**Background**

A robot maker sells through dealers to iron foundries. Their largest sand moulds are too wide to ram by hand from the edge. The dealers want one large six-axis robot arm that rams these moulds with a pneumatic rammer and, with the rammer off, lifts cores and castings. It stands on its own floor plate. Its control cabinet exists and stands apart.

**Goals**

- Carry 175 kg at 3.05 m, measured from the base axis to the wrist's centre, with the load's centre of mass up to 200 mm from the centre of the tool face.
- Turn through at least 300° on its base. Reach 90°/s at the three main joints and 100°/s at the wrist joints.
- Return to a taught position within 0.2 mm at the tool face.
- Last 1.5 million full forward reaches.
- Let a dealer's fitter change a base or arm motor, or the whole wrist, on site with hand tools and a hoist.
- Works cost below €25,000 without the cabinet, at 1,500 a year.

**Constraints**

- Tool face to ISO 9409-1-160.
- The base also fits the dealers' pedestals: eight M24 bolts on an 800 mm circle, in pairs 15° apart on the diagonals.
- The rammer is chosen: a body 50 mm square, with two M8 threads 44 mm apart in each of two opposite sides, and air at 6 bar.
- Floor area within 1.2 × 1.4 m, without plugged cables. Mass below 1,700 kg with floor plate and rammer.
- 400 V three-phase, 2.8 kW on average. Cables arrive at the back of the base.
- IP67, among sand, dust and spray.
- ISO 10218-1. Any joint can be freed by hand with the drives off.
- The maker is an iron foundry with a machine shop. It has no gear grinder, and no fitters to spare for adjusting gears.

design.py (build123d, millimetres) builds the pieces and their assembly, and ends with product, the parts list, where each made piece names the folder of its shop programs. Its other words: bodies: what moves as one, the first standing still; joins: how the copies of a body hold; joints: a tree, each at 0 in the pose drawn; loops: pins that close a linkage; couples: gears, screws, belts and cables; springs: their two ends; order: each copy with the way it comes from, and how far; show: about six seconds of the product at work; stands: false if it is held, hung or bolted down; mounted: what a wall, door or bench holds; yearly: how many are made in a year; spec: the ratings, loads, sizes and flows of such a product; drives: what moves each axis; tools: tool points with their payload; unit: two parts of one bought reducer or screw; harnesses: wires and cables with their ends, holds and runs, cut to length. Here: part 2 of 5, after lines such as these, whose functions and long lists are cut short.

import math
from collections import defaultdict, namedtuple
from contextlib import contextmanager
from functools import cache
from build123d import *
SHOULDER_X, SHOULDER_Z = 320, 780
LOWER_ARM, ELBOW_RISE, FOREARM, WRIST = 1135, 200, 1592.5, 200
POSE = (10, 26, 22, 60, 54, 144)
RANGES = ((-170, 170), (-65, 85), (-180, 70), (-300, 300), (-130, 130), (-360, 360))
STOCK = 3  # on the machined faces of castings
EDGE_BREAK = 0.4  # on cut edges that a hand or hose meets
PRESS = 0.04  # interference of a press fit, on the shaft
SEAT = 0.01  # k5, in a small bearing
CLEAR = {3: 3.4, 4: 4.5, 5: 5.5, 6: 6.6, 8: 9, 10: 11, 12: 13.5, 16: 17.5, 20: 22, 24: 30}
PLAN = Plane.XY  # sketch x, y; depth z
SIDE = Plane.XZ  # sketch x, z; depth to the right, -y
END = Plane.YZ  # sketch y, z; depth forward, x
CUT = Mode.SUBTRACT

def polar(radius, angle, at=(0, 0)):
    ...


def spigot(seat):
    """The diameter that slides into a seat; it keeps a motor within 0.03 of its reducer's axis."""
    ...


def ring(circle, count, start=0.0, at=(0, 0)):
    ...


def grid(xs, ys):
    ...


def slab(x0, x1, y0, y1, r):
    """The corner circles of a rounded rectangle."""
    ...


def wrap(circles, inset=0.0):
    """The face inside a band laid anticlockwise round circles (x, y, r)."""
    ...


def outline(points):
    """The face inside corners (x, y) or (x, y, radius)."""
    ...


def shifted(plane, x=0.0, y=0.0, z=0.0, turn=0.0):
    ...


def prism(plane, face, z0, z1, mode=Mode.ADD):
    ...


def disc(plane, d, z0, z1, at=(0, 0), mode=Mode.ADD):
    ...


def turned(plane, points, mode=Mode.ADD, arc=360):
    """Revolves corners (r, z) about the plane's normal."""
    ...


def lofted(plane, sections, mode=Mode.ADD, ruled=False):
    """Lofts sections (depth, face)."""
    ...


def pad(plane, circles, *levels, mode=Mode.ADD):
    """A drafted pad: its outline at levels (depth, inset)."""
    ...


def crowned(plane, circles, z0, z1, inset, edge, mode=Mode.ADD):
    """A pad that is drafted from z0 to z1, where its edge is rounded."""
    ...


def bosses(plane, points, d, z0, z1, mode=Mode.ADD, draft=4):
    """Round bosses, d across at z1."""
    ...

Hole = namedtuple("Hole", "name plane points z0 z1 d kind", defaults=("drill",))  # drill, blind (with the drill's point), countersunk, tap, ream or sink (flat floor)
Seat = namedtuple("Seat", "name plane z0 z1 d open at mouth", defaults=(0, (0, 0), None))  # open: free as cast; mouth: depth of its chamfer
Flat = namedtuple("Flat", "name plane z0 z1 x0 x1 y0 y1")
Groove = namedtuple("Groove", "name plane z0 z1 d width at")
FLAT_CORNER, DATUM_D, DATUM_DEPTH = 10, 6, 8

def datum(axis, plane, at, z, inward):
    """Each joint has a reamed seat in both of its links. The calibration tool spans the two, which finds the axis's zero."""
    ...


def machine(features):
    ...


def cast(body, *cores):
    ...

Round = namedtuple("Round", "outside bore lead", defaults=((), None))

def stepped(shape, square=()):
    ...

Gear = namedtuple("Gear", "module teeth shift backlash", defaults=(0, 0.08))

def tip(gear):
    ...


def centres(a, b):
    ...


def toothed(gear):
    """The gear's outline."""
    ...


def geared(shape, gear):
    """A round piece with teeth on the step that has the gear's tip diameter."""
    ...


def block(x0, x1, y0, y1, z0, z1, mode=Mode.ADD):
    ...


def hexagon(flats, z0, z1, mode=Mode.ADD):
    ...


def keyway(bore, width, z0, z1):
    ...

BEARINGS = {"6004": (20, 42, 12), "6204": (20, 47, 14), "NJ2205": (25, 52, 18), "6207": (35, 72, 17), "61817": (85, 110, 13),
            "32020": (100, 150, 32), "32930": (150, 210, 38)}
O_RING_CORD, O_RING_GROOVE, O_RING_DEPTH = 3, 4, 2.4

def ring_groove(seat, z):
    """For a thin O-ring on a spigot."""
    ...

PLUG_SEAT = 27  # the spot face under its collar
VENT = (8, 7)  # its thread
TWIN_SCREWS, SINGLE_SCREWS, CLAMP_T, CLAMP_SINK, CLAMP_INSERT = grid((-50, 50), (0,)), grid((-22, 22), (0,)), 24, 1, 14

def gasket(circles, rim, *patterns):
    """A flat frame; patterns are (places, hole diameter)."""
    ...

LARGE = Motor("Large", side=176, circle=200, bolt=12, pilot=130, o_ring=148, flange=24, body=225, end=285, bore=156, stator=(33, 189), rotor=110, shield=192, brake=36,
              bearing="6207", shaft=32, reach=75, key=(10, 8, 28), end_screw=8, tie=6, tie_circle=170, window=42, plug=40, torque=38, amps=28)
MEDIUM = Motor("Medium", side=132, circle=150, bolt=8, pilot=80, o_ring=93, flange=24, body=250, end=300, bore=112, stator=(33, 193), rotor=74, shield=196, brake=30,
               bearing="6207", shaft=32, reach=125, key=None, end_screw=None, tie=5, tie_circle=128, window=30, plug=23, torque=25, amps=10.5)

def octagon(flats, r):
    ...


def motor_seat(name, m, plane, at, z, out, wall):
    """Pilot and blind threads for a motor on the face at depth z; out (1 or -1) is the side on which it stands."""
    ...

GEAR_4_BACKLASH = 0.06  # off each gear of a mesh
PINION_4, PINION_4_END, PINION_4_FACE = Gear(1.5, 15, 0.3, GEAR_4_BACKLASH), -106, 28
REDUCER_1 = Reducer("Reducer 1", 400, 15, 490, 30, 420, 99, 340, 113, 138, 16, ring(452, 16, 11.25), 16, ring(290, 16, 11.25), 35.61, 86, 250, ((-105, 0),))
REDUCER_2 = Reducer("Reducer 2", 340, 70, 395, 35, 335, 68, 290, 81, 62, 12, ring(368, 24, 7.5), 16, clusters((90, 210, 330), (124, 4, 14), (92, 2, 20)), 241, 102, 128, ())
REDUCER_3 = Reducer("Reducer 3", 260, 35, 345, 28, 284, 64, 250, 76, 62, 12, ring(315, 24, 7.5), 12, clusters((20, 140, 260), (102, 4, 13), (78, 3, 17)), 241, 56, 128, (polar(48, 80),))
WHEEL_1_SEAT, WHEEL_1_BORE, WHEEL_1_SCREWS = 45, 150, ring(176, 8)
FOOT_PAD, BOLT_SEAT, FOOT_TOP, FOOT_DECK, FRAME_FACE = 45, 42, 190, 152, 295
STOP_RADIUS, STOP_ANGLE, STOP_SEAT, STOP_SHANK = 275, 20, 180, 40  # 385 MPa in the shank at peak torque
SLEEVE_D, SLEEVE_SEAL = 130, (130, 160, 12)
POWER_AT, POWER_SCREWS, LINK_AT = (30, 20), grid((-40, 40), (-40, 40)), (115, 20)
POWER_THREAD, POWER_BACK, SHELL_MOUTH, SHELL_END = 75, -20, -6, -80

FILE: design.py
@cache
def make_back_shell():
    """It holds the socket's wired inserts, and is potted round the leads."""
    with BuildPart() as shell:
        turned(PLAN, [(0, SHELL_END), (18, SHELL_END), (18, SHELL_END + 15), (39, POWER_BACK - 20, 6), (39, POWER_BACK - 4), (42, POWER_BACK - 4), (42, SHELL_MOUTH),
                      (POWER_THREAD / 2, SHELL_MOUTH), (POWER_THREAD / 2, POWER_BACK), (0, POWER_BACK)])
    return shell.part


@cache
def make_power_socket():
    with BuildPart() as socket:
        prism(PLAN, wrap(slab(-48, 48, -48, 48, 8)), 0, 5)
        prism(PLAN, wrap(slab(-42, 42, -30, 30, 8)), 5, 30)
        prism(PLAN, wrap(slab(-38, 38, -26, 26, 5)), 14, 30, CUT)
        disc(PLAN, POWER_THREAD, POWER_BACK, 0)
        machine([Hole("screw holes", PLAN, POWER_SCREWS, 5, 0, CLEAR[5])])
    return socket.part


BULKHEAD_OUT, BULKHEAD_IN = 22, 16


@cache
def make_round_socket():
    with BuildPart() as socket:
        stepped(Round((-BULKHEAD_IN, 20, 0, 23, BULKHEAD_OUT)))
        hexagon(26, 0, 5)
    return socket.part


@cache
def make_air_union():
    with BuildPart() as union:
        stepped(Round((-BULKHEAD_IN, 20, 1, 17, BULKHEAD_OUT)))
        hexagon(24, 0, 7)
        disc(PLAN, 7, -BULKHEAD_IN, BULKHEAD_OUT, mode=CUT)
    return union.part


# ---------------------------------------------------------------- frame and axis 1 gears
PINION_1, WHEEL_1 = Gear(3, 20), Gear(3, 116)
MOTOR_1_ANGLE, DECK = 141, 415
MOTOR_1_AT = polar(centres(PINION_1, WHEEL_1), MOTOR_1_ANGLE)
AXIS_2 = shifted(SIDE, SHOULDER_X, SHOULDER_Z)
MOTOR_2_FACE, RING_R, RING_BACK = -110, 205, -126
FRAME_PLUGS = [polar(138, a) for a in (62, 108, 270)]  # filler, level and, under the motor, a drain
TURRET_PLUG, TURRET_PLUG_FACE = polar(165, 85), 404
# height, x from and to, y from and to
FRAME_ROWS = [(300, 40, 360, -125, 134), (400, 88, 412, -115, 138), (480, 100, 444, -92, 138), (565, 108, 464, -55, 138)]
FRAME_WALL = 18
PIVOT_X, BALANCER_Y, PIVOT_Z = -349, -194, 638
PIVOT = shifted(SIDE, PIVOT_X, PIVOT_Z, -BALANCER_Y)
CHEEK_IN, CHEEK_OUT, TRUNNION_D, TRUNNION_SCREWS = 186, 225, 60, ring(88, 4, 45)
# x, y from and to, bottom, top, corner radius
CRADLE_ROWS = [(60, -235, -60, 335, 440, 45), (-80, -362, -8, 345, 545, 90), (-230, -410, 22, 375, 600, 105), (-420, -414, 26, 398, 615, 105)]
CRADLE_WALL = 18
COVER_FACE, COVER, POCKET, POCKET_FLOOR = -145, (155, 400, 378, 590), (177, 378, 393, 565), -55
COVER_CORNER, COVER_SCREWS = 30, grid((166, 389), (402, 485, 568))
# The cover is screwed down onto the iron. A ring of closed-cell EPDM foam in a rebate seals it, softly enough to leave it flat
GASKET_T, GASKET_WIDE, GASKET_SUNK = 3, 5, 2
GASKET_SEAT = [side + outward * GASKET_WIDE for side, outward in zip(POCKET, (-1, 1, -1, 1))]
BOARD_FACE, BOARD_AT, BOARD_SIZE, BOARD_HOLES = -65, (313, 454), (116, 110), grid((-52, 52), (-49, 49)) + [(0, -14)]
BUTTONS_AT, BUTTONS_SIZE, BUTTONS_HOLES = (215, 454), (56, 110), grid((-22, 22), (-49, 28))
BUTTONS = grid((0,), range(-45, 21, 13))
BATTERY_AT, BATTERY_SCREWS = (320, 540), grid((-40, 40), (0,))
LEAD_HOLE_AT, LEAD_HOLE = (88, 525), 40
MAST_SCREWS, SHELF, SHELF_SCREWS = grid((-25, 25), (100,)), 400, grid((355, 385), (-135,))
POST_FACE, POST_SCREWS = PIVOT_Z + 78, grid((PIVOT_X - 16, PIVOT_X + 16), (4,))
GUIDE_SCREWS = grid((70, 100), (-95,))
FRAME_BOSSES = [(38, 386, -228), (-44, 386, -228), (-165, 396, -260), (100, 435, -150)]  # x, z, depth of the face
CRADLE_PAD_FACE, CRADLE_PAD_SCREWS = CHEEK_OUT - 2, grid((-15, 55), (-172,))
TURRET_BOSSES = [((-42, 192), 24, 402), (polar(120, 104, MOTOR_1_AT), 32, DECK + STOCK)]  # place, diameter, top
RIM_PAD = Plane(Rot(0, 0, 103) * END.location)
RIM_DATUM = Plane((0, 267, 324), (0, 0, 1), (0, 1, 0))


@cache
def turret_body():
    with BuildPart() as turret:
        turned(shifted(PLAN, *MOTOR_1_AT), [(0, FRAME_FACE + 3), (124, FRAME_FACE + 3, 8), (120, DECK + STOCK), (0, DECK + STOCK)])
        block(-300, 0, 0, MOTOR_1_AT[1] - 79, DECK - 1, DECK + 2 * STOCK, CUT)  # no cutter reaches so near the cradle
        turned(PLAN, [(0, FRAME_FACE - STOCK), (266, FRAME_FACE - STOCK), (263, 350, 12), (205, 394, 30), (124, 398), (120, DECK), (0, DECK)])
    return turret.part


@cache
def cradle_body():
    """The trough under the balancer, with a cheek for each trunnion."""
    with BuildPart() as cradle:
        lofted(END, [(x, outline([(y0, z0, r), (y1, z0, r), (y1, z1 - 7), (y1 - 7, z1), (y0 + 7, z1), (y0, z1 - 7)])) for x, y0, y1, z0, z1, r in CRADLE_ROWS])
        pad(PIVOT, slab(-40, 80, -200, -120, 14), (150, 0), (CRADLE_PAD_FACE, 3))  # for the fork-lift pocket
        w = CRADLE_WALL
        rows = [(CRADLE_ROWS[0][0] + 1, *CRADLE_ROWS[0][1:]), *CRADLE_ROWS[1:-1], (CRADLE_ROWS[-1][0] - 1, *CRADLE_ROWS[-1][1:])]
        lofted(END, [(x, outline([(y0 + w, z0 + w, r), (y1 - w, z0 + w, r), (y1 - w, 800), (y0 + w, 800)])) for x, y0, y1, z0, _, r in rows], CUT)
        pad(PLAN, [(0, 0, 92)], (DECK - 10, 0), (DECK + 200, -12), mode=CUT)  # room round the cable sleeve
        for side in (-1, 1):
            prism(PIVOT, wrap([(-50, -104, 31), (100, -95, 31), (0, 0, 73)]), side * CHEEK_IN, side * (CHEEK_OUT + STOCK))
        disc(PIVOT, TRUNNION_D - 2 * STOCK, -240, 240, mode=CUT)
    return cradle.part


@cache
def frame_body():
    with BuildPart() as body:
        add(turret_body())
        lofted(PLAN, [(z, wrap(slab(*sides, 50))) for z, *sides in FRAME_ROWS])
        crowned(AXIS_2, [(-172, -250, 32), (96, -250, 32), (0, 0, RING_R)], STOCK, RING_BACK, 12, 14)
        pad(AXIS_2, [(0, 0, 168)], (RING_BACK - 1, 0), (MOTOR_2_FACE - STOCK, 6), mode=CUT)  # recess round motor 2
        pad(SIDE, slab(*COVER, COVER_CORNER), (-90, -3), (COVER_FACE - STOCK, 0))
        pad(SIDE, [(45, 385, 10), (125, 385, 10), (125, 470, 10)], (-106, 0), (-124, 2))  # rib behind the upright
        pad(AXIS_2, slab(-50, 50, 185, 219, 10), (-62, 0), (-92, 2))  # lifting and calibration lug
        for angle, sides in ((-12, (-44, 14)), (172, (-14, 44))):  # the arm's dampers meet these lugs a degree past its range
            pad(shifted(AXIS_2, turn=angle), slab(180, 262, *sides, 9), (-2, 0), (-36, 2))
        add(cradle_body())
        pad(PLAN, [(350, -140, 12), (390, -140, 12), (390, -112, 12), (374, -84, 12), (350, -92, 12)], (SHELF - 26, 0), (SHELF, 2))  # shelf for the shoulder bracket
        pad(PLAN, slab(PIVOT_X - 34, PIVOT_X + 34, -18, 26, 8), (POST_FACE - 25, 0), (POST_FACE, 2))
        bosses(PLAN, [TURRET_PLUG], 36, 385, TURRET_PLUG_FACE + STOCK)
        for at, size, top in TURRET_BOSSES:
            bosses(PLAN, [at], size, top - 36, top)
        pad(RIM_PAD, [(y, 324, 11) for y in (-22, 22)], (258, -1), (267, 0.5))
        bosses(RIM_DATUM, [(0, 0)], 16, -8, 0)
        for x, z, face in FRAME_BOSSES:
            bosses(SIDE, [(x, z)], 26, face + 40, face)
    return body.part


@cache
def frame_room():
    """All that is hollow in the upright; a wall parts it into the cable duct and the boards' pocket."""
    with BuildPart() as room:
        rows = [(FRAME_ROWS[0][0] + FRAME_WALL, *FRAME_ROWS[0][1:]), *FRAME_ROWS[1:-1], (FRAME_ROWS[-1][0] - FRAME_WALL, *FRAME_ROWS[-1][1:])]
        lofted(PLAN, [(z, wrap(slab(*sides, 50), FRAME_WALL)) for z, *sides in rows], ruled=True)
        prism(AXIS_2, outline([(-176, -270), (96, -270), (152, -90), (-176, -70)]), -22, -100)
        disc(AXIS_2, 2 * RING_R - 4, 100, -200, mode=CUT)
        turned(PLAN, [(0, 280), (258, 280), (256, 352), (204, 396), (0, 402)], CUT)
    return room.part


@cache
def duct_core():
    with BuildPart() as core:
        add(frame_room())
        block(0, 600, -POCKET_FLOOR - 16, 300, 250, 900, CUT)
        pad(SIDE, [(285, 455, 62)], (40, 0), (190, 5))  # the harness comes out here
        pad(END, slab(-68, 27, 440, 600, 28), (180, 0), (60, 3))  # and goes in here
        pad(END, slab(-58, 2, 335, 390, 14), (340, 0), (470, 3))  # drain window
    return core.part


@cache
def pocket_core():
    with BuildPart() as core:
        add(frame_room())
        block(0, 600, -300, -POCKET_FLOOR + 1, 250, 900, CUT)
        pad(SIDE, slab(*POCKET, 14), (POCKET_FLOOR, 0), (COVER_FACE - 60, 0))
        bosses(shifted(SIDE, *BOARD_AT), BOARD_HOLES, 8, POCKET_FLOOR + 1, BOARD_FACE - STOCK, CUT)
    return core.part


@cache
def gear_core():
    with BuildPart() as core:
        turned(PLAN, [(0, 240), (194, 240), (197, FRAME_FACE), (197, 334), (211, 334), (215, 338), (215, 355), (186, 377), (62, 381), (62, DECK - 11), (67, DECK - 6), (74, DECK - 6), (75, 436), (0, 436)])
        turned(shifted(PLAN, *MOTOR_1_AT), [(0, 321), (11, 321), (18, 332), (78, 332), (86, 340), (86, 387), (81, 392), (62, 392), (62, 470), (0, 470)])
    return core.part


@cache
def ring_core():
    with BuildPart() as core:
        turned(AXIS_2, [(0, 60), (167, 60), (167, -78), (163, -82), (62, -82), (62, -180), (0, -180)])
    return core.part


FRAME_CUTS = [
    Seat("reducer 1 face", PLAN, FRAME_FACE - STOCK, FRAME_FACE, 494, 392),
    Seat("reducer 1 pilot", PLAN, FRAME_FACE - 1, FRAME_FACE + REDUCER_1.back + 2, REDUCER_1.pilot, 390, mouth=FRAME_FACE),
    Hole("reducer 1 threads", PLAN, REDUCER_1.case_holes, FRAME_FACE, FRAME_FACE + 24, 16, "tap"),
    Seat("sleeve bore", PLAN, 378, DECK - 5, SLEEVE_D, 122, mouth=381),
    Flat("motor 1 face", shifted(PLAN, *MOTOR_1_AT), DECK + STOCK, DECK, -122, 122, -80, 138),
    *motor_seat("motor 1", LARGE, PLAN, MOTOR_1_AT, DECK, 1, 23),
    Hole("mast threads", PLAN, MAST_SCREWS, DECK, DECK - 16, 8, "tap"),
    Hole("shelf threads", PLAN, SHELF_SCREWS, SHELF, SHELF - 26, 8, "tap"),
    Hole("post threads", PLAN, POST_SCREWS, POST_FACE, POST_FACE - 16, 8, "tap"),
    Seat("oil plug seat", PLAN, TURRET_PLUG_FACE + STOCK, TURRET_PLUG_FACE, 40, at=TURRET_PLUG),
    Hole("oil filler 1", PLAN, [TURRET_PLUG], TURRET_PLUG_FACE, 374, 20, "tap"),
    *(Hole("equipment thread", PLAN, [at], top, top - 20, 10, "tap") for at, _, top in TURRET_BOSSES),
    Hole("drain holes", PLAN, grid((-380, -260), (BALANCER_Y - 70, BALANCER_Y + 70)), 430, 365, 9),
    Seat("reducer 2 face", AXIS_2, STOCK, 0, 2 * RING_R + 6, 330),
    Seat("reducer 2 pilot", AXIS_2, 1, -REDUCER_2.back - 2, REDUCER_2.pilot, 330, mouth=0),
    Hole("reducer 2 threads", AXIS_2, REDUCER_2.case_holes, 0, -24, 12, "tap"),
    Seat("motor 2 face", AXIS_2, MOTOR_2_FACE - STOCK, MOTOR_2_FACE, 316, 120),
    *motor_seat("motor 2", LARGE, AXIS_2, (0, 0), MOTOR_2_FACE, -1, 28),
    Hole("oil fillers 2", AXIS_2, FRAME_PLUGS, MOTOR_2_FACE, -82, 20, "tap"),
    Hole("lifting thread", AXIS_2, [(0, 208)], -92, -76, 10, "tap"),
    datum(1, RIM_DATUM, (0, 0), 0, -1), datum(2, AXIS_2, (-24, 208), -92, 1),
    *(Hole("equipment thread", SIDE, [(x, z)], face, face + 18, 12, "tap") for x, z, face in FRAME_BOSSES),
    Hole("fork-lift threads", PIVOT, CRADLE_PAD_SCREWS, CRADLE_PAD_FACE, CRADLE_PAD_FACE - 20, 16, "tap"),
    Flat("cover relief", SIDE, COVER_FACE - 27, COVER_FACE, COVER[0] - 2, COVER[0] + 60, COVER[2] - 2, COVER[2] + 22),
    Flat("cover face", SIDE, COVER_FACE - STOCK, COVER_FACE, COVER[0] - 2, COVER[1] + 2, COVER[2] - 2, COVER[3] + 2),
    Flat("gasket rebate", SIDE, COVER_FACE, COVER_FACE + GASKET_SUNK, *GASKET_SEAT),
    Hole("cover threads", SIDE, COVER_SCREWS, COVER_FACE, COVER_FACE + 14, 6, "tap"),
    Hole("measurement board threads", shifted(SIDE, *BOARD_AT), BOARD_HOLES, BOARD_FACE, BOARD_FACE + 9, 3, "tap"),
    Hole("board seats", shifted(SIDE, *BOARD_AT), BOARD_HOLES, BOARD_FACE - STOCK - 1, BOARD_FACE, 12, "sink"),
    Hole("battery threads", shifted(SIDE, *BATTERY_AT), BATTERY_SCREWS, POCKET_FLOOR, POCKET_FLOOR + 9, 4, "tap"),
    Hole("lead hole", END, [LEAD_HOLE_AT], 95, 174, LEAD_HOLE),
    *(cut for side in (-1, 1) for cut in (
        Flat("cheek face", PIVOT, side * (CHEEK_OUT + STOCK), side * CHEEK_OUT, -90, 140, -145, 80),
        Seat("trunnion bore", PIVOT, side * (CHEEK_OUT + 1), side * (CHEEK_IN - 1), TRUNNION_D, TRUNNION_D - 8, mouth=side * CHEEK_OUT),
        Hole("trunnion threads", PIVOT, TRUNNION_SCREWS, side * CHEEK_OUT, side * (CHEEK_OUT - 22), 10, "tap"))),
    Hole("hose guide threads", PIVOT, GUIDE_SCREWS, CHEEK_OUT, CHEEK_OUT - 18, 8, "tap")]


@cache
def frame_casting():
    with BuildPart() as body:
        add(frame_body())
        pad(shifted(PLAN, turn=STOP_ANGLE + 180), slab(272, 308, -20, 20, 8), (320, 0), (252, 2))  # lug that meets the stop pin
        pad(shifted(PLAN, turn=STOP_ANGLE + 180), slab(245, 310, -22, 22, 8), (345, 0), (FRAME_FACE + 4, 1))
    return body.part


@cache
def make_frame():
    with BuildPart() as frame:
        cast(frame_casting(), gear_core(), ring_core(), duct_core(), pocket_core())
        machine(FRAME_CUTS)
    return frame.part


# The sleeve is the inner wall of axis 1's oil bath: an O-ring seals its top, and the lip seal runs on its hardened lower end.
SLEEVE = Round((FOOT_DECK - 4, SLEEVE_D - 0.1, 378, SLEEVE_D + 2 * PRESS, DECK - 6, SLEEVE_D + 15, DECK - 0.5), (FOOT_DECK - 4, 118, DECK - 0.5), (FOOT_DECK - 4, 3))
SLEEVE_GROOVE = ring_groove(SLEEVE_D, DECK - 14)
PINION_LIP = 4  # a pinion is pressed on until this lip meets the shaft's end, and an end screw holds it there
WHEEL_1_FACE, PINION_1_END = 25, -LARGE.reach - PINION_LIP
PINION_1_SHAPE = Round((PINION_1_END, tip(PINION_1), -45), (PINION_1_END, 18, -LARGE.reach, LARGE.shaft - 0.05, -45))


@cache
def make_cable_sleeve():
    with BuildPart() as sleeve:
        stepped(SLEEVE)
        machine([SLEEVE_GROOVE])
    return sleeve.part


WHEEL_1_CUTS = [Hole("screw holes", PLAN, WHEEL_1_SCREWS, WHEEL_1_FACE, 0, CLEAR[8])]


@cache
def make_wheel_1():
    with BuildPart() as wheel:
        prism(PLAN, toothed(WHEEL_1), 0, WHEEL_1_FACE)
        disc(PLAN, WHEEL_1_BORE, 0, WHEEL_1_FACE, mode=CUT)
        machine(WHEEL_1_CUTS)
    return wheel.part


def keyed_gear(shape, gear, key):
    z0, z1 = shape.outside[0], shape.outside[-1]
    geared(shape, gear)
    keyway(round(shape.bore[-2]), key[0], z0, z1)


@cache
def make_pinion_1():
    with BuildPart() as pinion:
        keyed_gear(PINION_1_SHAPE, PINION_1, LARGE.key)
    return pinion.part


# The cover carries both the brake board and the button strip, so neither the casting nor the gasket's squeeze moves a plunger toward its switch.
COVER_T, BUTTON_HOLE, GASKET_WINDOW = 4, 11, slab(*POCKET, 14)
STANDOFF_D, STANDOFF_L = 5.4, 18  # clinched flush with the cover's outside
STRIP_SCREWS, POCKET_VENT = grid((0,), (-57, 32)), (BUTTONS_AT[0], 540)
BOARD_COVER_CUTS = [Hole("screw holes", PLAN, COVER_SCREWS, COVER_T, 0, CLEAR[6]), Hole("button holes", shifted(PLAN, *BUTTONS_AT), BUTTONS, COVER_T, 0, BUTTON_HOLE),
                    Hole("standoff holes", shifted(PLAN, *BUTTONS_AT), BUTTONS_HOLES + STRIP_SCREWS, COVER_T, 0, STANDOFF_D, "ream"),
                    Hole("vent thread", PLAN, [POCKET_VENT], COVER_T, 0, VENT[0], "tap")]


def standoff_floor(length):
    """Where its blind thread ends."""
    return max(length - 9, 1.5)


@cache
def make_standoff(length):
    with BuildPart() as standoff:
        disc(PLAN, STANDOFF_D + 2 * PRESS, 0, length)
        disc(PLAN, 3, standoff_floor(length), length, mode=CUT)
    return standoff.part


@cache
def make_board_cover():
    with BuildPart() as cover:
        prism(PLAN, wrap(slab(*COVER, COVER_CORNER)), 0, COVER_T)
        machine(BOARD_COVER_CUTS)
    return cover.part


@cache
def make_cover_gasket():
    with BuildPart() as gasket:
        prism(PLAN, wrap(slab(*GASKET_SEAT, FLAT_CORNER)), 0, GASKET_T)
        prism(PLAN, wrap(GASKET_WINDOW), 0, GASKET_T, CUT)
    return gasket.part


# A steel frame on two standoffs presses the keypad's bead onto the cover, all round the button holes; z = 0 is the cover's outside
STRIP_HALF, STRIP_T, MEMBRANE, BUTTON_FRAME_T = 15, 2, 0.6, 4
BEAD_R, BEAD_WIDE, BEAD_GAP, BEAD_SQUEEZE = 8, 1.5, 0.5, 0.5
STRIP_OUTLINE = [(*p, STRIP_HALF) for p in STRIP_SCREWS]
SWITCH_H, SWITCH_GAP = 5.1, 0.8  # the gap varies by 0.5 at most; a fingertip closes it and the switch with about 8 N
STRIP_PLUNGER = STANDOFF_L - SWITCH_H - SWITCH_GAP


@cache
def make_button_strip():
    """Sealed keypad: six buttons on thin membranes, with plungers over the brake release switches."""
    bead = [(*BUTTONS[k], BEAD_R) for k in (0, -1)]
    with BuildPart() as strip:
        pad(PLAN, bead, (-BEAD_SQUEEZE, 0.25), (BEAD_GAP, 0))
        pad(PLAN, bead, (-BEAD_SQUEEZE, BEAD_WIDE - 0.25), (BEAD_GAP, BEAD_WIDE), mode=CUT)
        pad(PLAN, STRIP_OUTLINE, (BEAD_GAP, 0), (STRIP_T, 0.05))
        machine([Hole("wells", PLAN, BUTTONS, STRIP_T, BEAD_GAP + MEMBRANE, BUTTON_HOLE), Hole("standoff holes", PLAN, STRIP_SCREWS, STRIP_T, BEAD_GAP, 5.5)])
        for top in (STRIP_T + BUTTON_FRAME_T - 0.5, -STRIP_PLUNGER):
            bosses(PLAN, BUTTONS, 5.5, BEAD_GAP, top, draft=1)
    return strip.part


@cache
def make_button_frame():
    with BuildPart() as frame:
        prism(PLAN, wrap(STRIP_OUTLINE), 0, BUTTON_FRAME_T)
        machine([Hole("finger wells", PLAN, BUTTONS, BUTTON_FRAME_T, 0, 10), Hole("screw holes", PLAN, STRIP_SCREWS, BUTTON_FRAME_T, 0, CLEAR[3])])
    return frame.part


BOARD_T = 1.6


def bare_board(size, holes):
    block(-size[0] / 2, size[0] / 2, -size[1] / 2, size[1] / 2, 0, BOARD_T)
    machine([Hole("screw holes", PLAN, holes, BOARD_T, 0, 3.2)])


@cache
def make_measurement_board():
    with BuildPart() as board:
        bare_board(BOARD_SIZE, BOARD_HOLES)
    return board.part


@cache
def make_brake_board():
    with BuildPart() as board:
        bare_board(BUTTONS_SIZE, BUTTONS_HOLES)
        machine([Hole("header pegs", PLAN, grid((-8.4, 8.4), (50.3,)), BOARD_T, 0, 3)])
    return board.part


@cache
def make_battery():
    with BuildPart() as battery:
        prism(PLAN, wrap(slab(-46, 46, -18, 18, 5)), 0, 3)
        crowned(PLAN, slab(-33, 33, -18, 18, 6), 1, 37, 0.5, 4)
        machine([Hole("screw holes", PLAN, BATTERY_SCREWS, 3, 0, CLEAR[4])])
    return battery.part


# ---------------------------------------------------------------- lower arm
# height, rear x, front x, inner face y, outer face y, bevels of the outer face at front and rear
ARM_ROWS = [(0, -175, 175, -60, -245, (48, 48)), (150, -140, 188, -58, -248, (56, 36)), (300, -110, 192, -58, -256, (62, 26)), (500, -110, 182, -62, -274, (60, 24)),
            (750, -136, 166, -72, -298, (52, 26)), (950, -153, 158, -80, -311, (44, 32)), (LOWER_ARM, -156, 156, -84, -314, (38, 38))]
ARM_PARTING, ARM_WALL = -175, 13
HUB_2_FACE, HUB_2_BACK, HUB_3_FACE, HUB_3_BACK = 75, 116, 150, 186
AXIS_3 = shifted(SIDE, 0, LOWER_ARM)
CRANK = 200
CRANK_ANGLE = 180 + math.degrees(math.atan2(SHOULDER_Z - PIVOT_Z, SHOULDER_X - PIVOT_X))  # the rod points at axis 2 when the arm is upright
EYE_AT = polar(CRANK, CRANK_ANGLE)
EAR_IN, EAR_OUT, EYE_BORE, EYE_WIDE = 142, 246, 35, 25
ARM_WINDOWS, ARM_INNER_BOSSES = [(34, 490), (20, 700)], grid((-42, 110), (420, 575))
ARM_CLAMPS = [(10, 610, 292), (-5, 880, 315)]  # x, z, depth of the bosses' faces
ARM_CLAMP_WALL = 30
ACCESS = [(-32, 108, 36), (32, 108, 36)]  # lets a straight driver reach the upper carrier screws
DAMPER_BLOCK, DAMPER_Z, DAMPER_Y = 34, 246, 18
# Axis 3 stops on a cast block. The elbow's lugs press a leg of its damper flat against it: 61 kN and 120 MPa in the block at peak torque
STOP_3_ANGLE, STOP_3_FROM, STOP_3_TO, STOP_3_HALF, STOP_3_TOP, STOP_3_RUBBER = -30, 178, 222, 19, 129, 12
STOP_3 = shifted(AXIS_3, turn=STOP_3_ANGLE)
STOP_3_END = Plane(STOP_3.from_local_coords((STOP_3_TO, 0, STOP_3_TOP + 10)), STOP_3.y_dir, STOP_3.x_dir)
EYEBROW = [(-55, 252, 14), (100, 252, 14), (95, 285, 20), (15, 295, 40), (-50, 305, 20)]
EAR_BOSSES = [(-84, 205, 60), (-158, 62, 132)]  # x, z, depth of the face
TAG_Z, TAG_X = 610, 178
BRACKET_PADS, BRACKET_PAD_FACE, ARM_SEAM = (-28, 28), 314, 1.5


def arm_section(rear, front, inner, outer, bevels, wall=0):
    """Ten corners, widest on the parting line, with broad bevels toward the outer face."""
    r = 16 - 0.6 * wall
    half = [(4 + wall, ARM_PARTING - 26 + 0.4 * wall), (wall, ARM_PARTING), (12 + wall, inner - 26 - 0.4 * wall), (40 + 0.5 * wall, inner - wall)]
    return ([(front - x, y, r) for x, y in [(bevels[0] + 0.6 * wall, outer + wall), *half]]
            + [(rear + x, y, r) for x, y in [*half[::-1], (bevels[1] + 0.6 * wall, outer + wall)]])


@cache
def arm_shell(wall=0):
    """The arm's skin, or with a wall the room inside it."""
    with BuildPart() as beam:
        lofted(PLAN, [(z, outline(arm_section(*row, wall))) for z, *row in ARM_ROWS])
    with BuildPart() as ends:
        for (z, *row), turn in ((ARM_ROWS[0], 180), (ARM_ROWS[-1], 0)):
            half = [(x, -y, r) for x, y, r in arm_section(*row, wall)[:5]]
            turned(shifted(SIDE, 0, z, turn=turn), [(0, half[0][1]), *half, (0, half[-1][1])], arc=180)
    with BuildPart() as shell:
        add(beam.solid().fuse(*ends.solids(), glue=True))
        face_2, face_3 = (HUB_2_BACK + STOCK, HUB_3_BACK + STOCK) if wall else (HUB_2_FACE, HUB_3_FACE)
        turned(SIDE, [(0, 0), (290 + wall, 0), (212 + wall, HUB_2_FACE + wall), (170, face_2), (0, face_2)], CUT)
        turned(AXIS_3, [(0, 0), (462 + wall, 0), (350 + wall, HUB_3_FACE + wall, 30), (190, HUB_3_FACE + wall), (145, face_3), (0, face_3)], CUT)
    return shell.part


@cache
def arm_ear():
    with BuildPart() as ear:
        pad(SIDE, [(*EYE_AT, 48), (-140, 25, 14), (-112, 170, 14)], (EAR_IN, 2), (-ARM_PARTING, 0), (EAR_OUT + STOCK, 3))
    return ear.part


@cache
def lower_arm_body():
    with BuildPart() as body:
        add(arm_shell())
        add(arm_ear())
        pad(SIDE, slab(-DAMPER_BLOCK, DAMPER_BLOCK, DAMPER_Z - 24, DAMPER_Z + 26, 5), (74, -1.8), (-DAMPER_Y - 24, 0.4))
        pad(SIDE, EYEBROW, (66, 0), (48, 8))
        pad(SIDE, slab(20, 86, 348, 376, 8), (62, -1), (56, 1))
        for x in BRACKET_PADS:
            pad(shifted(SIDE, *ARM_CLAMPS[1][:2]), slab(x - 9, x + 9, -16, 56, 6), (BRACKET_PAD_FACE - 14, -1.5), (BRACKET_PAD_FACE, 0))
        seam = ((-6, -5), (ARM_SEAM - 0.3, -1), (ARM_SEAM, 0), (ARM_SEAM - 0.3, 1), (-6, 5))  # the ridge of the mould's joint, down the front
        lofted(PLAN, [(z, outline([(front + x, ARM_PARTING + y) for x, y in seam])) for z, _, front, *_ in ARM_ROWS])
        for x, z, face in EAR_BOSSES:
            bosses(SIDE, [(x, z)], 26, face + 30, face, draft=8)
        bosses(SIDE, ARM_INNER_BOSSES, 32, 72, 52, draft=10)
        for x, z, face in ARM_CLAMPS:
            bosses(shifted(SIDE, x, z), TWIN_SCREWS, 22, face - 16, face, draft=15)
        lofted(STOP_3, [(z, wrap(slab(150, end, -STOP_3_HALF, STOP_3_HALF, 4), inset)) for z, end, inset in
                        ((STOP_3_TOP, STOP_3_TO, 0), (-ARM_PARTING, STOP_3_TO, -1), (205, 180, 0))], ruled=True)
        pad(END, slab(ARM_PARTING - 8, ARM_PARTING + 42, TAG_Z - 28, TAG_Z + 28, 8), (TAG_X - 14, -2), (TAG_X, 0))
    return body.part


@cache
def lower_arm_core():
    with BuildPart() as core:
        prism(END, outline([(-122, -190), (-216, -2, 50), (-290, 26), (-290, -186)]), -190, 190)  # mouth at the shoulder
        add(arm_ear(), mode=CUT)
        add(arm_shell(ARM_WALL))
        prism(shifted(END, 0, LOWER_ARM), outline([(-198, 170), (-350, 165), (-350, -80), (-232, 5, 120)]), -170, 170)  # mouth at the elbow
        pad(AXIS_3, [(0, -32, 104)], (215, 0), (348, 3))
        pad(SIDE, ACCESS, (200, 0), (290, 0))
        for x, z in ARM_WINDOWS:
            pad(SIDE, [(x, z - 22, 29), (x, z + 22, 29)], (110, 0), (20, 3))
        for x, z, face in ARM_CLAMPS:
            pad(SIDE, slab(x - 68, x + 68, z - 20, z + 20, 10), (face - 8, -3), (face - ARM_CLAMP_WALL, 0), mode=CUT)
    return core.part


@cache
def ear_core():
    with BuildPart() as core:
        prism(SIDE, wrap([(*EYE_AT, 47), (*polar(200, 111, EYE_AT), 30), (*polar(160, 195, EYE_AT), 60), (*polar(120, 281, EYE_AT), 30)]),
              -BALANCER_Y - EYE_WIDE / 2 - 2, -BALANCER_Y + EYE_WIDE / 2 + 2)
    return core.part

LOWER_ARM_CUTS = [
    Seat("carrier 2 seat", SIDE, HUB_2_FACE - 1, REDUCER_2.out, REDUCER_2.carrier, mouth=HUB_2_FACE),
    Hole("carrier 2 holes", SIDE, REDUCER_2.out_holes, HUB_2_FACE, HUB_2_BACK + STOCK, CLEAR[16]),
    Seat("carrier 3 seat", AXIS_3, HUB_3_FACE - 1, HUB_3_FACE + 6, REDUCER_3.carrier, mouth=HUB_3_FACE),
    Hole("carrier 3 holes", AXIS_3, REDUCER_3.out_holes, HUB_3_FACE, HUB_3_BACK + STOCK, CLEAR[12]),
    Hole("equipment threads", SIDE, ARM_INNER_BOSSES, 52, 84, 12, "tap"),
    Hole("elbow damper thread", STOP_3_END, [(0, 0)], 0.5, -14, 6, "tap"),
    Hole("bracket threads", shifted(SIDE, *ARM_CLAMPS[1][:2]), grid(BRACKET_PADS, (0, 26)), BRACKET_PAD_FACE, BRACKET_PAD_FACE - 12, 8, "tap"),
    datum(2, SIDE, (-24, DAMPER_Z + 14), -DAMPER_Y - 24, 1), datum(3, PLAN, (0, ARM_PARTING), LOWER_ARM + ARM_ROWS[-1][2], -1),
    Hole("carrier 2 screw seats", SIDE, REDUCER_2.out_holes, HUB_2_BACK + STOCK + 1, HUB_2_BACK, 27, "sink"),
    Hole("carrier 3 screw seats", AXIS_3, REDUCER_3.out_holes, HUB_3_BACK + STOCK + 1, HUB_3_BACK, 21, "sink"),
    Hole("oil plug seat", AXIS_3, REDUCER_3.oil_way, HUB_3_BACK + STOCK + 1, HUB_3_BACK, PLUG_SEAT, "sink"),
    Hole("oil filler 3", AXIS_3, REDUCER_3.oil_way, HUB_3_BACK, HUB_3_FACE, 20, "tap"),
    Seat("eye pin face", SIDE, EAR_OUT + STOCK, EAR_OUT, 52, at=EYE_AT),
    Seat("eye pin bore", SIDE, EAR_OUT + 1, EAR_IN - 1, EYE_BORE, 25, EYE_AT, EAR_OUT),
    *(Hole("clamp holes", shifted(SIDE, x, z), TWIN_SCREWS, face, face - ARM_CLAMP_WALL, CLEAR[6]) for x, z, face in ARM_CLAMPS),
    *(Hole("damper thread", END, [(DAMPER_Y, DAMPER_Z)], side * DAMPER_BLOCK, side * (DAMPER_BLOCK - 16), 8, "tap") for side in (-1, 1)),
    Hole("tooling holes", SIDE, [(x, z + 16) for x, z in ARM_WINDOWS], 302, 255, 6),
    Hole("buffer thread", END, [(ARM_PARTING + 17, TAG_Z)], TAG_X, TAG_X - 24, 8, "tap")]


@cache
def make_lower_arm():
    with BuildPart() as arm:
        cast(lower_arm_body(), lower_arm_core(), ear_core())
        machine(LOWER_ARM_CUTS)
    return arm.part


ELBOW_DAMPER_WEB, ELBOW_DAMPER_HALF = 6, 10


@cache
def elbow_damper_room():
    leg = STOP_3_FROM - STOP_3_TO
    with BuildPart() as room:
        prism(SIDE, outline([(-STOP_3_HALF - 0.5, leg), (STOP_3_HALF + 0.5, leg), (STOP_3_HALF, 0, 4), (-STOP_3_HALF, 0, 4)]), -15, 15)
        disc(PLAN, CLEAR[6], 0, ELBOW_DAMPER_WEB)
    return room.part


@cache
def make_elbow_damper():
    """A saddle over the end of the stop block, which is z = 0."""
    half = STOP_3_HALF + STOP_3_RUBBER
    with BuildPart() as damper:
        crowned(PLAN, slab(-half, half, -ELBOW_DAMPER_HALF, ELBOW_DAMPER_HALF, 4), STOP_3_FROM - STOP_3_TO, ELBOW_DAMPER_WEB, 0.5, 0.5)
        add(elbow_damper_room(), mode=CUT)
    return damper.part


PLUG_DEPTH, PLUG_WALL = 16, 3  # its rim swells out behind the cast wall


@cache
def access_plug_room():
    with BuildPart() as room:
        pad(PLAN, ACCESS, (-PLUG_DEPTH, PLUG_WALL - 1), (-PLUG_WALL, PLUG_WALL - 0.5))
    return room.part


@cache
def make_access_plug():
    with BuildPart() as plug:
        pad(PLAN, ACCESS, (-PLUG_DEPTH, -0.8), (0, -0.6))
        add(access_plug_room(), mode=CUT)
    return plug.part


@cache
def make_buffer():
    with BuildPart() as buffer:
        crowned(PLAN, slab(-26, 26, -23, 23, 6), 0, 14, 1, 3)
        machine([Hole("screw seat", PLAN, [(0, 0)], 14, 6, 15), Hole("screw hole", PLAN, [(0, 0)], 14, 0, CLEAR[8])])
    return buffer.part


# ---------------------------------------------------------------- balancer; z runs from the trunnions toward the eye
BALANCER_REAR, BALANCER_SEAT, BALANCER_NOSE, BALANCER_BOSS, GUIDE_LOCK = -270, 325, 385, 168, 377
BALANCER_SCREWS, END_CAP_SCREWS, BALANCER_VENTS = ring(306, 8, 22.5), ring(130, 4, 45), ring(112, 4, 45)
BALANCER_LUG, TOOLING_LUG, NOSE_CORE, GUIDE_BORE = (-168, -150), (158, 270), 74, 80
REAR_PLATE_T, END_CAP_T, END_CAP_D, PRESS_HOLE, BUSH, WIPER_L, BALANCER_BORE = 15, 4, 156, 90, (50, 60, 25), 7, 270
BUSH_SOLD = (BUSH[0] + 0.1, BUSH[1] + 0.06, BUSH[2])  # D8 and s6; pressing closes the bore by 0.07 at most, which leaves 0.06 round the chromed rod
EYE_NEAREST = math.hypot(SHOULDER_X - PIVOT_X, SHOULDER_Z - PIVOT_Z) - CRANK
PISTON_T, PISTON_H, OVERTRAVEL = 20, 35, 6  # the piston's rim and hub, and the room behind it with the arm upright
PISTON_BACK = BALANCER_REAR + OVERTRAVEL - round(EYE_NEAREST)  # from the eye's centre, as the rod's sizes are
STROKE, ROD_START, EYE_SHANK, ROD_SCREWS = 226, -92, 140, ring(28, 3)  # 212 of the stroke at 85 degrees, the rest while the damper gives
Spring = namedtuple("Spring", "wire outer coils free step hand")  # step: the height of its seat on the piston; the hands alternate, so that the coils don't mesh
# 90 N/mm together: 13 kN with the arm upright, 32 kN and 6.3 kNm at 85 degrees, where the bar bears 495 MPa, 35% of its strength.
# They are hot-coiled from peeled bar, ground at the ends, shot-peened and preset. With the curvature factor a full stroke swings them
# by 345 MPa at most, where EN 13906-1 allows about 380 MPa for two million strokes.
SPRINGS = {"Outer spring": Spring(27, 262, 9, 710, 0, "right"), "Middle spring": Spring(21, 202, 12, 710, 5, "left"), "Inner spring": Spring(16, 154, 16, 710, 10, "right")}
EYE_NOW = polar(CRANK, CRANK_ANGLE - POSE[1], (SHOULDER_X - PIVOT_X, SHOULDER_Z - PIVOT_Z))
ROD_OUT = math.hypot(*EYE_NOW)
SPRING_FITTED = BALANCER_SEAT - (ROD_OUT + PISTON_BACK + PISTON_T)


@cache
def balancer_body():
    with BuildPart() as body:
        turned(PLAN, [(0, BALANCER_REAR - STOCK), (168, BALANCER_REAR - STOCK), (168, BALANCER_REAR + 30, 6), (150, BALANCER_REAR + 38, 8), (150, 70, 20), (145, 90, 20),
                      (145, 340, 34), (108, 352, 8), (102, 366, 8), (70, 370, 5), (66, BALANCER_NOSE), (0, BALANCER_NOSE)])
        for side in (-1, 1):
            bosses(SIDE, [(0, 0)], 96, side * 120, side * (BALANCER_BOSS + STOCK), draft=12)
            pad(SIDE, slab(-15, 15, BALANCER_REAR + 18, -30, 8), (side * 142, 0), (side * 163, 4))  # rib from the trunnion to the rear flange
        pad(SIDE, [(*BALANCER_LUG, 21), (-118, BALANCER_LUG[1], 32)], (-10, 0.5), (0, 0), (10, 0.5))
        pad(SIDE, [(*TOOLING_LUG, 12), (130, TOOLING_LUG[1], 26)], (-8, 0.5), (0, 0), (8, 0.5))
    return body.part


@cache
def balancer_core():
    with BuildPart() as core:
        turned(PLAN, [(0, BALANCER_REAR - 90), (BALANCER_BORE / 2, BALANCER_REAR - 90), (BALANCER_BORE / 2, BALANCER_SEAT, 4), (NOSE_CORE / 2, BALANCER_SEAT),
                      (NOSE_CORE / 2, BALANCER_NOSE + 70), (0, BALANCER_NOSE + 70)])
    return core.part


REAR_GROOVE, VENT_SEAT = Groove("O-ring groove", PLAN, BALANCER_REAR, BALANCER_REAR + O_RING_DEPTH, 283, O_RING_GROOVE, (0, 0)), BALANCER_NOSE - STOCK
BALANCER_CUTS = [
    Seat("rear face", PLAN, BALANCER_REAR - STOCK, BALANCER_REAR, 342, BALANCER_BORE - 4), REAR_GROOVE,
    Hole("rear threads", PLAN, BALANCER_SCREWS, BALANCER_REAR, BALANCER_REAR + 24, 12, "tap"),
    Seat("guide bore", PLAN, BALANCER_NOSE + 1, BALANCER_SEAT - 1, GUIDE_BORE, 70, mouth=BALANCER_NOSE),
    Hole("lifting hole", SIDE, [BALANCER_LUG], 10, -10, 22),
    Hole("tooling hole", SIDE, [TOOLING_LUG], 8, -8, 9),
    Hole("guide lock thread", END, [(0, GUIDE_LOCK)], 70, 38, 8, "tap"),
    Hole("vents", PLAN, BALANCER_VENTS, BALANCER_NOSE, BALANCER_SEAT, 6.8),
    *(Seat("vent seat", PLAN, BALANCER_NOSE, VENT_SEAT, 16, at=p) for p in BALANCER_VENTS),
    Hole("vent threads", PLAN, BALANCER_VENTS, VENT_SEAT, VENT_SEAT - 10, VENT[0], "tap"),
    *(cut for side in (-1, 1) for cut in (
        Seat("trunnion face", SIDE, side * (BALANCER_BOSS + STOCK), side * BALANCER_BOSS, 104),
        Seat("bush seat", SIDE, side * (BALANCER_BOSS + 1), side * (BALANCER_BOSS - BUSH[2]), BUSH[1], mouth=side * BALANCER_BOSS)))]


@cache
def make_balancer_housing():
    with BuildPart() as housing:
        cast(balancer_body(), balancer_core())
        machine(BALANCER_CUTS)
    return housing.part


REAR_PLATE_OUTLINE = octagon(322, 40)
REAR_PLATE_CUTS = [Hole("screw holes", PLAN, BALANCER_SCREWS, REAR_PLATE_T, 0, CLEAR[12]), Hole("cap threads", PLAN, END_CAP_SCREWS, REAR_PLATE_T, 0, 6, "tap")]


@cache
def make_rear_plate():
    with BuildPart() as plate:
        prism(PLAN, wrap(REAR_PLATE_OUTLINE), 0, REAR_PLATE_T)
        chamfer(plate.edges().filter_by(Plane.XY), EDGE_BREAK)
        disc(PLAN, PRESS_HOLE, 0, REAR_PLATE_T, mode=CUT)
        machine(REAR_PLATE_CUTS)
    return plate.part


@cache
def make_end_cap():
    with BuildPart() as cap:
        disc(PLAN, END_CAP_D, 0, END_CAP_T)
        machine([Hole("screw holes", PLAN, END_CAP_SCREWS, END_CAP_T, 0, CLEAR[6])])
    return cap.part


@cache
def make_end_cap_gasket():
    with BuildPart() as part:
        gasket([(0, 0, END_CAP_D / 2)], (END_CAP_D - PRESS_HOLE) / 2 - 8, (END_CAP_SCREWS, CLEAR[6]))
    return part.part


GUIDE_END, FRONT_BUSH = BALANCER_REAR + OVERTRAVEL + PISTON_H + STROKE, BALANCER_NOSE - WIPER_L - BUSH[2]
ROD_GUIDE = Round((GUIDE_END, 74, BALANCER_SEAT - 15, 90, BALANCER_SEAT, GUIDE_BORE + PRESS, BALANCER_NOSE),
                  (GUIDE_END, BUSH[1], GUIDE_END + BUSH[2], 54, FRONT_BUSH, BUSH[1], BALANCER_NOSE))
PISTON_WEB, PISTON_SPIGOTS = PISTON_H - 8, [size for s in SPRINGS.values() for size in (PISTON_T + s.step, s.outer - 2 * s.wire - 2)]
PISTON = Round((0, SPRINGS["Outer spring"].outer, *PISTON_SPIGOTS, PISTON_H), (0, 0, PISTON_WEB, 50, PISTON_H))
PISTON_CUTS = [Hole("screw holes", PLAN, ROD_SCREWS, 0, PISTON_WEB, CLEAR[12])]
ROD_END = PISTON_BACK + PISTON_WEB
ROD = Round((ROD_END, 50 - 0.08, ROD_START), lead=(ROD_START, 1.5))  # under 0.025 of chrome
ROD_CUTS = [Hole("eye thread", PLAN, [(0, 0)], ROD_START, -EYE_SHANK - 6, 36, "tap"), Hole("piston threads", PLAN, ROD_SCREWS, ROD_END, ROD_END + 28, 12, "tap")]
TRUNNION_PIN = Round((BALANCER_BOSS - BUSH[2] + 1, 50 - 0.05, BALANCER_BOSS + 0.5, spigot(TRUNNION_D), CHEEK_OUT, 110, CHEEK_OUT + 12))
TRUNNION_PIN_CUTS = [Hole("screw holes", PLAN, TRUNNION_SCREWS, CHEEK_OUT + 12, CHEEK_OUT, CLEAR[10])]
EYE_PIN_END = EAR_IN - 1.5
EYE_PIN = Round((EYE_PIN_END, EYE_BORE + PRESS, EAR_OUT, 48, EAR_OUT + 5))
EYE_PIN_CUTS = [Hole("end thread", PLAN, [(0, 0)], EYE_PIN_END, EYE_PIN_END + 20, 12, "tap")]


@cache
def make_rod_guide():
    with BuildPart() as guide:
        stepped(ROD_GUIDE)
    return guide.part


@cache
def make_rod_wiper():
    """In a steel case. The outer lip scrapes the rod, and the inner one keeps the grease in."""
    lip, rim = BUSH[0] / 2 - 0.2, BUSH[1] / 2 + PRESS
    with BuildPart() as wiper:
        turned(PLAN, [(lip, 0.5), (lip + 2.5, 2.5), (rim - 1, 2.5), (rim - 1, 0), (rim, 0), (rim, WIPER_L), (lip + 3, WIPER_L), (lip + 2.5, WIPER_L - 1),
                      (lip, WIPER_L + 1), (lip, WIPER_L), (lip + 1.5, 4), (lip, 1.5)])
    return wiper.part


@cache
def make_piston():
    with BuildPart() as piston:
        stepped(PISTON)
        machine(PISTON_CUTS)
    return piston.part


@cache
def make_piston_rod():
    with BuildPart() as rod:
        stepped(ROD)
        machine(ROD_CUTS)
    return rod.part


@cache
def make_rod_end():
    with BuildPart() as eye:
        stepped(Round((-EYE_SHANK, 36, ROD_START, 46, ROD_START + 8)))
        lofted(PLAN, [(ROD_START + 7, wrap(slab(-18, 18, -12, 12, 9))), (-30, wrap(slab(-22, 22, -10, 10, 5)))], ruled=True)
        disc(SIDE, 82, -10.5, 10.5)
        disc(SIDE, 47.06, -11, 11, mode=CUT)
    return eye.part


@cache
def make_trunnion_pin():
    with BuildPart() as pin:
        stepped(TRUNNION_PIN)
        machine(TRUNNION_PIN_CUTS)
    return pin.part


@cache
def make_eye_pin():
    with BuildPart() as pin:
        stepped(EYE_PIN)
        machine(EYE_PIN_CUTS)
    return pin.part


@cache
def make_spring(spring):
    with BuildPart() as coil:
        disc(PLAN, spring.outer, 0, SPRING_FITTED - spring.step)
        disc(PLAN, spring.outer - 2 * spring.wire, 0, SPRING_FITTED, mode=CUT)
    return coil.part


# ---------------------------------------------------------------- elbow housing and axis 4 gears
AXIS_4 = shifted(END, 0, ELBOW_RISE)
# The output mesh bears 1000 MPa on its flanks at rated torque, and 1530 MPa with 495 MPa in the root at peak.
# The input mesh carries over its whole face: with the bending of the motor's shaft, 1100 MPa at rated torque and 1650 MPa at peak.
STEP_WHEEL, STEP_PINION, WHEEL_4 = (Gear(*sizes, GEAR_4_BACKLASH) for sizes in ((1.5, 136, -0.3), (3, 14, 0.3), (3, 78, -0.3)))
STEP_AT = (centres(STEP_PINION, WHEEL_4), 0)
MOTOR_4_AT = (STEP_AT[0] + centres(PINION_4, STEP_WHEEL), 0)
# The three centres are bored in one set-up, and nothing is adjusted. The output wheel is hardened at the teeth only, which keeps it round.
# Hobbed flanks need 0.12 of play in each mesh; that bears 0.16 of eccentricity, and leaves the forearm 4.3 arcmin
_, STEP_BEARING_D, STEP_BEARING_L = BEARINGS["NJ2205"]
CASE_3_FACE, MOTOR_3_FACE, MOTOR_3_WALL, MOTOR_4_FACE = 80, -100, 28, -120
GEAR_FLOOR, GEAR_JOINT, GEAR_BACK, GEAR_BOSS, STEP_BOSS, ELBOW_NOSE = -140, -175, -260, -227, -234, 290
BARREL_ROWS = [(-145, 128, 114), (-30, 124, 74), (120, 122, 66), (220, 120, 94), (ELBOW_NOSE + STOCK, 117, 116)]  # x, half width, corner radius
GEAR_CASE = [(0, 0, 142), (262, -52, 56), (262, 52, 56)]
GEAR_RIM, BARREL_WAIST = 18, 110
GEAR_SCREWS = [polar(133, a) for a in (90, 126, 162, 198, 234, 270)] + [(x, s * z) for x, z in ((60, 126), (120, 118), (203, 107), (268, 98)) for s in (-1, 1)] + grid((309,), (-55, 0, 55))
GEAR_SCREW_SEAT, GEAR_PLUG, GEAR_DOWELS = GEAR_JOINT - 45, (110, 72), [(-133, 0), (309, 28)]
FRONT_BEARING_X, NOSE_SEAL, TUBE_SEAL = 234, (170, 215, 16), (65, 85, 10)
ELBOW_PORTS = [(0, -102), (102, 0), (-102, 0)]
ELBOW_TOP, ELBOW_BOSSES = ELBOW_RISE + 132, grid((10, 130), (-45, 45))
NOSE_PAD = Plane(Pos(230, 0, ELBOW_RISE) * Rot(35, 0, 0) * Pos(0, 0, 143))
FLANK_AT, FLANK_FACE, FLANK_SCREWS = (232, ELBOW_RISE), -128, grid((-25, 15), (0,))
CHIN, CHIN_FACE, CHIN_SCREWS = -150, 176, grid((-40, 10), (-130,))
NOSE_DATUM = (262, ELBOW_RISE + 124)
BELLY = shifted(PLAN, GEAR_JOINT - 30, 212, ELBOW_RISE - 122, 90)


@cache
def elbow_body():
    with BuildPart() as body:
        lofted(AXIS_4, [(x, wrap(slab(-half, half, -half, half, r))) for x, half, r in BARREL_ROWS])
        crowned(AXIS_4, GEAR_CASE, GEAR_JOINT - STOCK, MOTOR_4_FACE + STOCK, 2, 10)
        turned(SIDE, [(0, CASE_3_FACE + STOCK + 1), (180, CASE_3_FACE + STOCK + 1), (178, 46, 10), (147, 28, 15), (126, MOTOR_3_FACE - STOCK), (0, MOTOR_3_FACE - STOCK)])
        pad(SIDE, [(0, 0, 184)], (150, 0), (CASE_3_FACE + STOCK, 7), mode=CUT)  # room for the reducer's flange
        for limit, side in zip(RANGES[2], (-1, 1)):  # lugs that meet the arm's damper a degree past the range
            faces = sorted(side * (STOP_3_HALF + STOP_3_RUBBER + t) for t in (0, 34))
            pad(shifted(SIDE, turn=STOP_3_ANGLE + limit + side), slab(STOP_3_FROM, STOP_3_TO - 2, *faces, 5), (95, -1), (HUB_3_FACE - 4, 0))
        pad(shifted(AXIS_4, *MOTOR_4_AT), slab(-68, 68, -68, 68, 14), (GEAR_FLOOR, 0), (MOTOR_4_FACE + STOCK - 0.5, 1))
        bosses(AXIS_4, [STEP_AT], 78, MOTOR_4_FACE, MOTOR_4_FACE + 12)
        bosses(PLAN, [(NOSE_DATUM[0], 0)], 20, NOSE_DATUM[1] - 12, NOSE_DATUM[1], draft=15)
        pad(PLAN, slab(62, 182, -74, 34, 14), (-40, 0), (CHIN, 4))
        pad(SIDE, [(152, -124, 8), (152, -66, 8), (102, -124, 8)], (-36, 0), (30, 3), mode=CUT)
        bosses(PLAN, ELBOW_BOSSES, 34, ELBOW_TOP - 20, ELBOW_TOP, draft=15)
        pad(NOSE_PAD, slab(-58, 58, -16, 16, 8), (-30, -1), (0, 0))
        pad(shifted(SIDE, *FLANK_AT), slab(-40, 40, -18, 18, 8), (FLANK_FACE + 20, -3), (FLANK_FACE, 0))
    return body.part


@cache
def barrel_core():
    with BuildPart() as core:
        lofted(AXIS_4, [(x, wrap(slab(-half, half, -half, half, r))) for x, half, r in ((-92, 108, 92), (0, 109, 58), (120, 107, 52), (226, 98, 84))])
        turned(AXIS_4, [(90, -120), (94, -124), (105, -124), (109, -120), (107, -80), (90, -80)])
        turned(SIDE, [(0, 150), (216, 150), (192, 64), (175, 48), (143, 30), (118, -150), (0, -150)], CUT)
        turned(AXIS_4, [(0, GEAR_FLOOR - 15), (68, GEAR_FLOOR - 15), (68, -102), (BARREL_WAIST / 2, -102), (BARREL_WAIST / 2, 180), (96, 200), (96, 238), (102, 238), (102, 360), (0, 360)])
        pad(AXIS_4, GEAR_CASE, (GEAR_JOINT - 50, GEAR_RIM), (GEAR_FLOOR - 3, GEAR_RIM), (GEAR_FLOOR, GEAR_RIM + 3))
        bosses(AXIS_4, [STEP_AT], 80, GEAR_FLOOR + 5, MOTOR_4_FACE + 12, CUT)
    return core.part


@cache
def drum_core():
    with BuildPart() as core:
        turned(SIDE, [(0, 170), (127, 170), (127, 38), (109, MOTOR_3_FACE + MOTOR_3_WALL), (62, MOTOR_3_FACE + MOTOR_3_WALL), (62, -170), (0, -170)])
    return core.part


ELBOW_CUTS = [
    Seat("reducer 3 face", SIDE, CASE_3_FACE + STOCK + 1, CASE_3_FACE, 350, 250),
    Seat("reducer 3 pilot", SIDE, CASE_3_FACE + 1, CASE_3_FACE - REDUCER_3.back - 2, REDUCER_3.pilot, 250, mouth=CASE_3_FACE),
    Hole("reducer 3 threads", SIDE, REDUCER_3.case_holes, CASE_3_FACE, CASE_3_FACE - 20, 12, "tap"),
    Flat("motor 3 face", SIDE, MOTOR_3_FACE - STOCK, MOTOR_3_FACE, -91, 91, -91, 91),
    *motor_seat("motor 3", LARGE, SIDE, (0, 0), MOTOR_3_FACE, -1, MOTOR_3_WALL),
    Hole("oil ports", SIDE, ELBOW_PORTS, MOTOR_3_FACE - STOCK, MOTOR_3_FACE + MOTOR_3_WALL, 10, "tap"),
    Flat("cover joint", AXIS_4, GEAR_JOINT - STOCK, GEAR_JOINT, -150, 325, -146, 150),
    Seat("rear bearing seat", AXIS_4, GEAR_FLOOR - 1, GEAR_FLOOR + 32, 150, 134, mouth=GEAR_FLOOR),
    Seat("step shaft seat", AXIS_4, GEAR_FLOOR - 1, GEAR_FLOOR + STEP_BEARING_L, STEP_BEARING_D - 2 * SEAT, at=STEP_AT, mouth=GEAR_FLOOR),
    Seat("step shaft relief", AXIS_4, GEAR_FLOOR + STEP_BEARING_L, GEAR_FLOOR + STEP_BEARING_L + 2, 42, at=STEP_AT),
    Seat("motor 4 pilot", AXIS_4, GEAR_FLOOR - 1, MOTOR_4_FACE + 1, MEDIUM.pilot, at=MOTOR_4_AT, mouth=GEAR_FLOOR),
    Hole("cover threads", AXIS_4, GEAR_SCREWS, GEAR_JOINT, GEAR_JOINT + 18, 8, "tap"),
    Hole("dowel holes", AXIS_4, GEAR_DOWELS, GEAR_JOINT, GEAR_JOINT + 12, 8, "ream"),
    Seat("nose face", AXIS_4, ELBOW_NOSE + STOCK, ELBOW_NOSE, 280, 200),
    Seat("nose seal seat", AXIS_4, ELBOW_NOSE + 1, ELBOW_NOSE - NOSE_SEAL[2], NOSE_SEAL[1], 195, mouth=ELBOW_NOSE),
    Seat("front bearing seat", AXIS_4, ELBOW_NOSE - NOSE_SEAL[2] + 1, FRONT_BEARING_X, 210, 190, mouth=ELBOW_NOSE - NOSE_SEAL[2]),
    Flat("motor 4 face", shifted(AXIS_4, *MOTOR_4_AT), MOTOR_4_FACE + STOCK, MOTOR_4_FACE, -68.5, 68.5, -68.5, 68.5),
    Seat("motor 4 mouth", AXIS_4, MOTOR_4_FACE + 1, MOTOR_4_FACE - 3, MEDIUM.pilot, at=MOTOR_4_AT, mouth=MOTOR_4_FACE),
    motor_seat("motor 4", MEDIUM, AXIS_4, MOTOR_4_AT, MOTOR_4_FACE, 1, 0)[1],
    datum(3, END, (10, -60), 181.5, -1), datum(4, PLAN, (NOSE_DATUM[0], 0), NOSE_DATUM[1], -1),
    Hole("equipment threads", PLAN, ELBOW_BOSSES, ELBOW_TOP, ELBOW_TOP - 14, 12, "tap"),
    Hole("nose clamp threads", NOSE_PAD, TWIN_SCREWS, 0, -13, 6, "tap"),
    Hole("flank bracket threads", shifted(SIDE, *FLANK_AT), FLANK_SCREWS, FLANK_FACE, FLANK_FACE + 14, 8, "tap"),
    Flat("socket plate seat", END, CHIN_FACE + 6, CHIN_FACE, -85, 45, CHIN - 12, -100),
    Hole("socket plate threads", END, CHIN_SCREWS, CHIN_FACE, CHIN_FACE - 16, 8, "tap")]


@cache
def make_elbow_housing():
    with BuildPart() as housing:
        cast(elbow_body(), barrel_core(), drum_core())
        machine(ELBOW_CUTS)
    return housing.part


@cache
def gear_cover_room():
    with BuildPart() as room:
        pad(AXIS_4, GEAR_CASE, (GEAR_JOINT + STOCK + 1, GEAR_RIM - 1), (GEAR_BACK + 24, GEAR_RIM + 2), (GEAR_BACK + 10, GEAR_RIM + 14))
        bosses(AXIS_4, [(0, 0)], 104, GEAR_BACK, GEAR_BOSS + STOCK, CUT, draft=12)
        bosses(AXIS_4, GEAR_SCREWS, 25, GEAR_BACK, GEAR_SCREW_SEAT + 6, CUT, draft=2)  # the wall behind the screw seats
        bosses(AXIS_4, [GEAR_PLUG], 38, GEAR_BACK, GEAR_BACK + 18, CUT)
        for at, face, size, pocket, floor in ((STEP_AT, STEP_BOSS, 70, 42, GEAR_BACK + 6), (MOTOR_4_AT, GEAR_BOSS, 42, 18, GEAR_BACK + 12)):
            bosses(AXIS_4, [at], size, GEAR_BACK, face + STOCK, CUT)
            bosses(AXIS_4, [at], pocket, face + STOCK + 1, floor, draft=2)
    return room.part


@cache
def gear_cover_body():
    with BuildPart() as body:
        crowned(AXIS_4, GEAR_CASE, GEAR_JOINT + STOCK, GEAR_BACK, 3, 26)
        turned(AXIS_4, [(0, GEAR_BACK + 5), (80, GEAR_BACK + 5), (70, GEAR_BACK - 8, 6), (0, GEAR_BACK - 8)])
        turned(AXIS_4, [(0, GEAR_BACK - 9), (60, GEAR_BACK - 9), (44, GEAR_BACK + 6, 20), (35, GEAR_BOSS - 14), (34, GEAR_BOSS + 6), (0, GEAR_BOSS + 6)], CUT)  # flared cable mouth
        pad(BELLY, slab(-31, 31, -30 - STOCK, 16, 5), (18, 0), (0, 0))
        add(gear_cover_room(), mode=CUT)
    return body.part
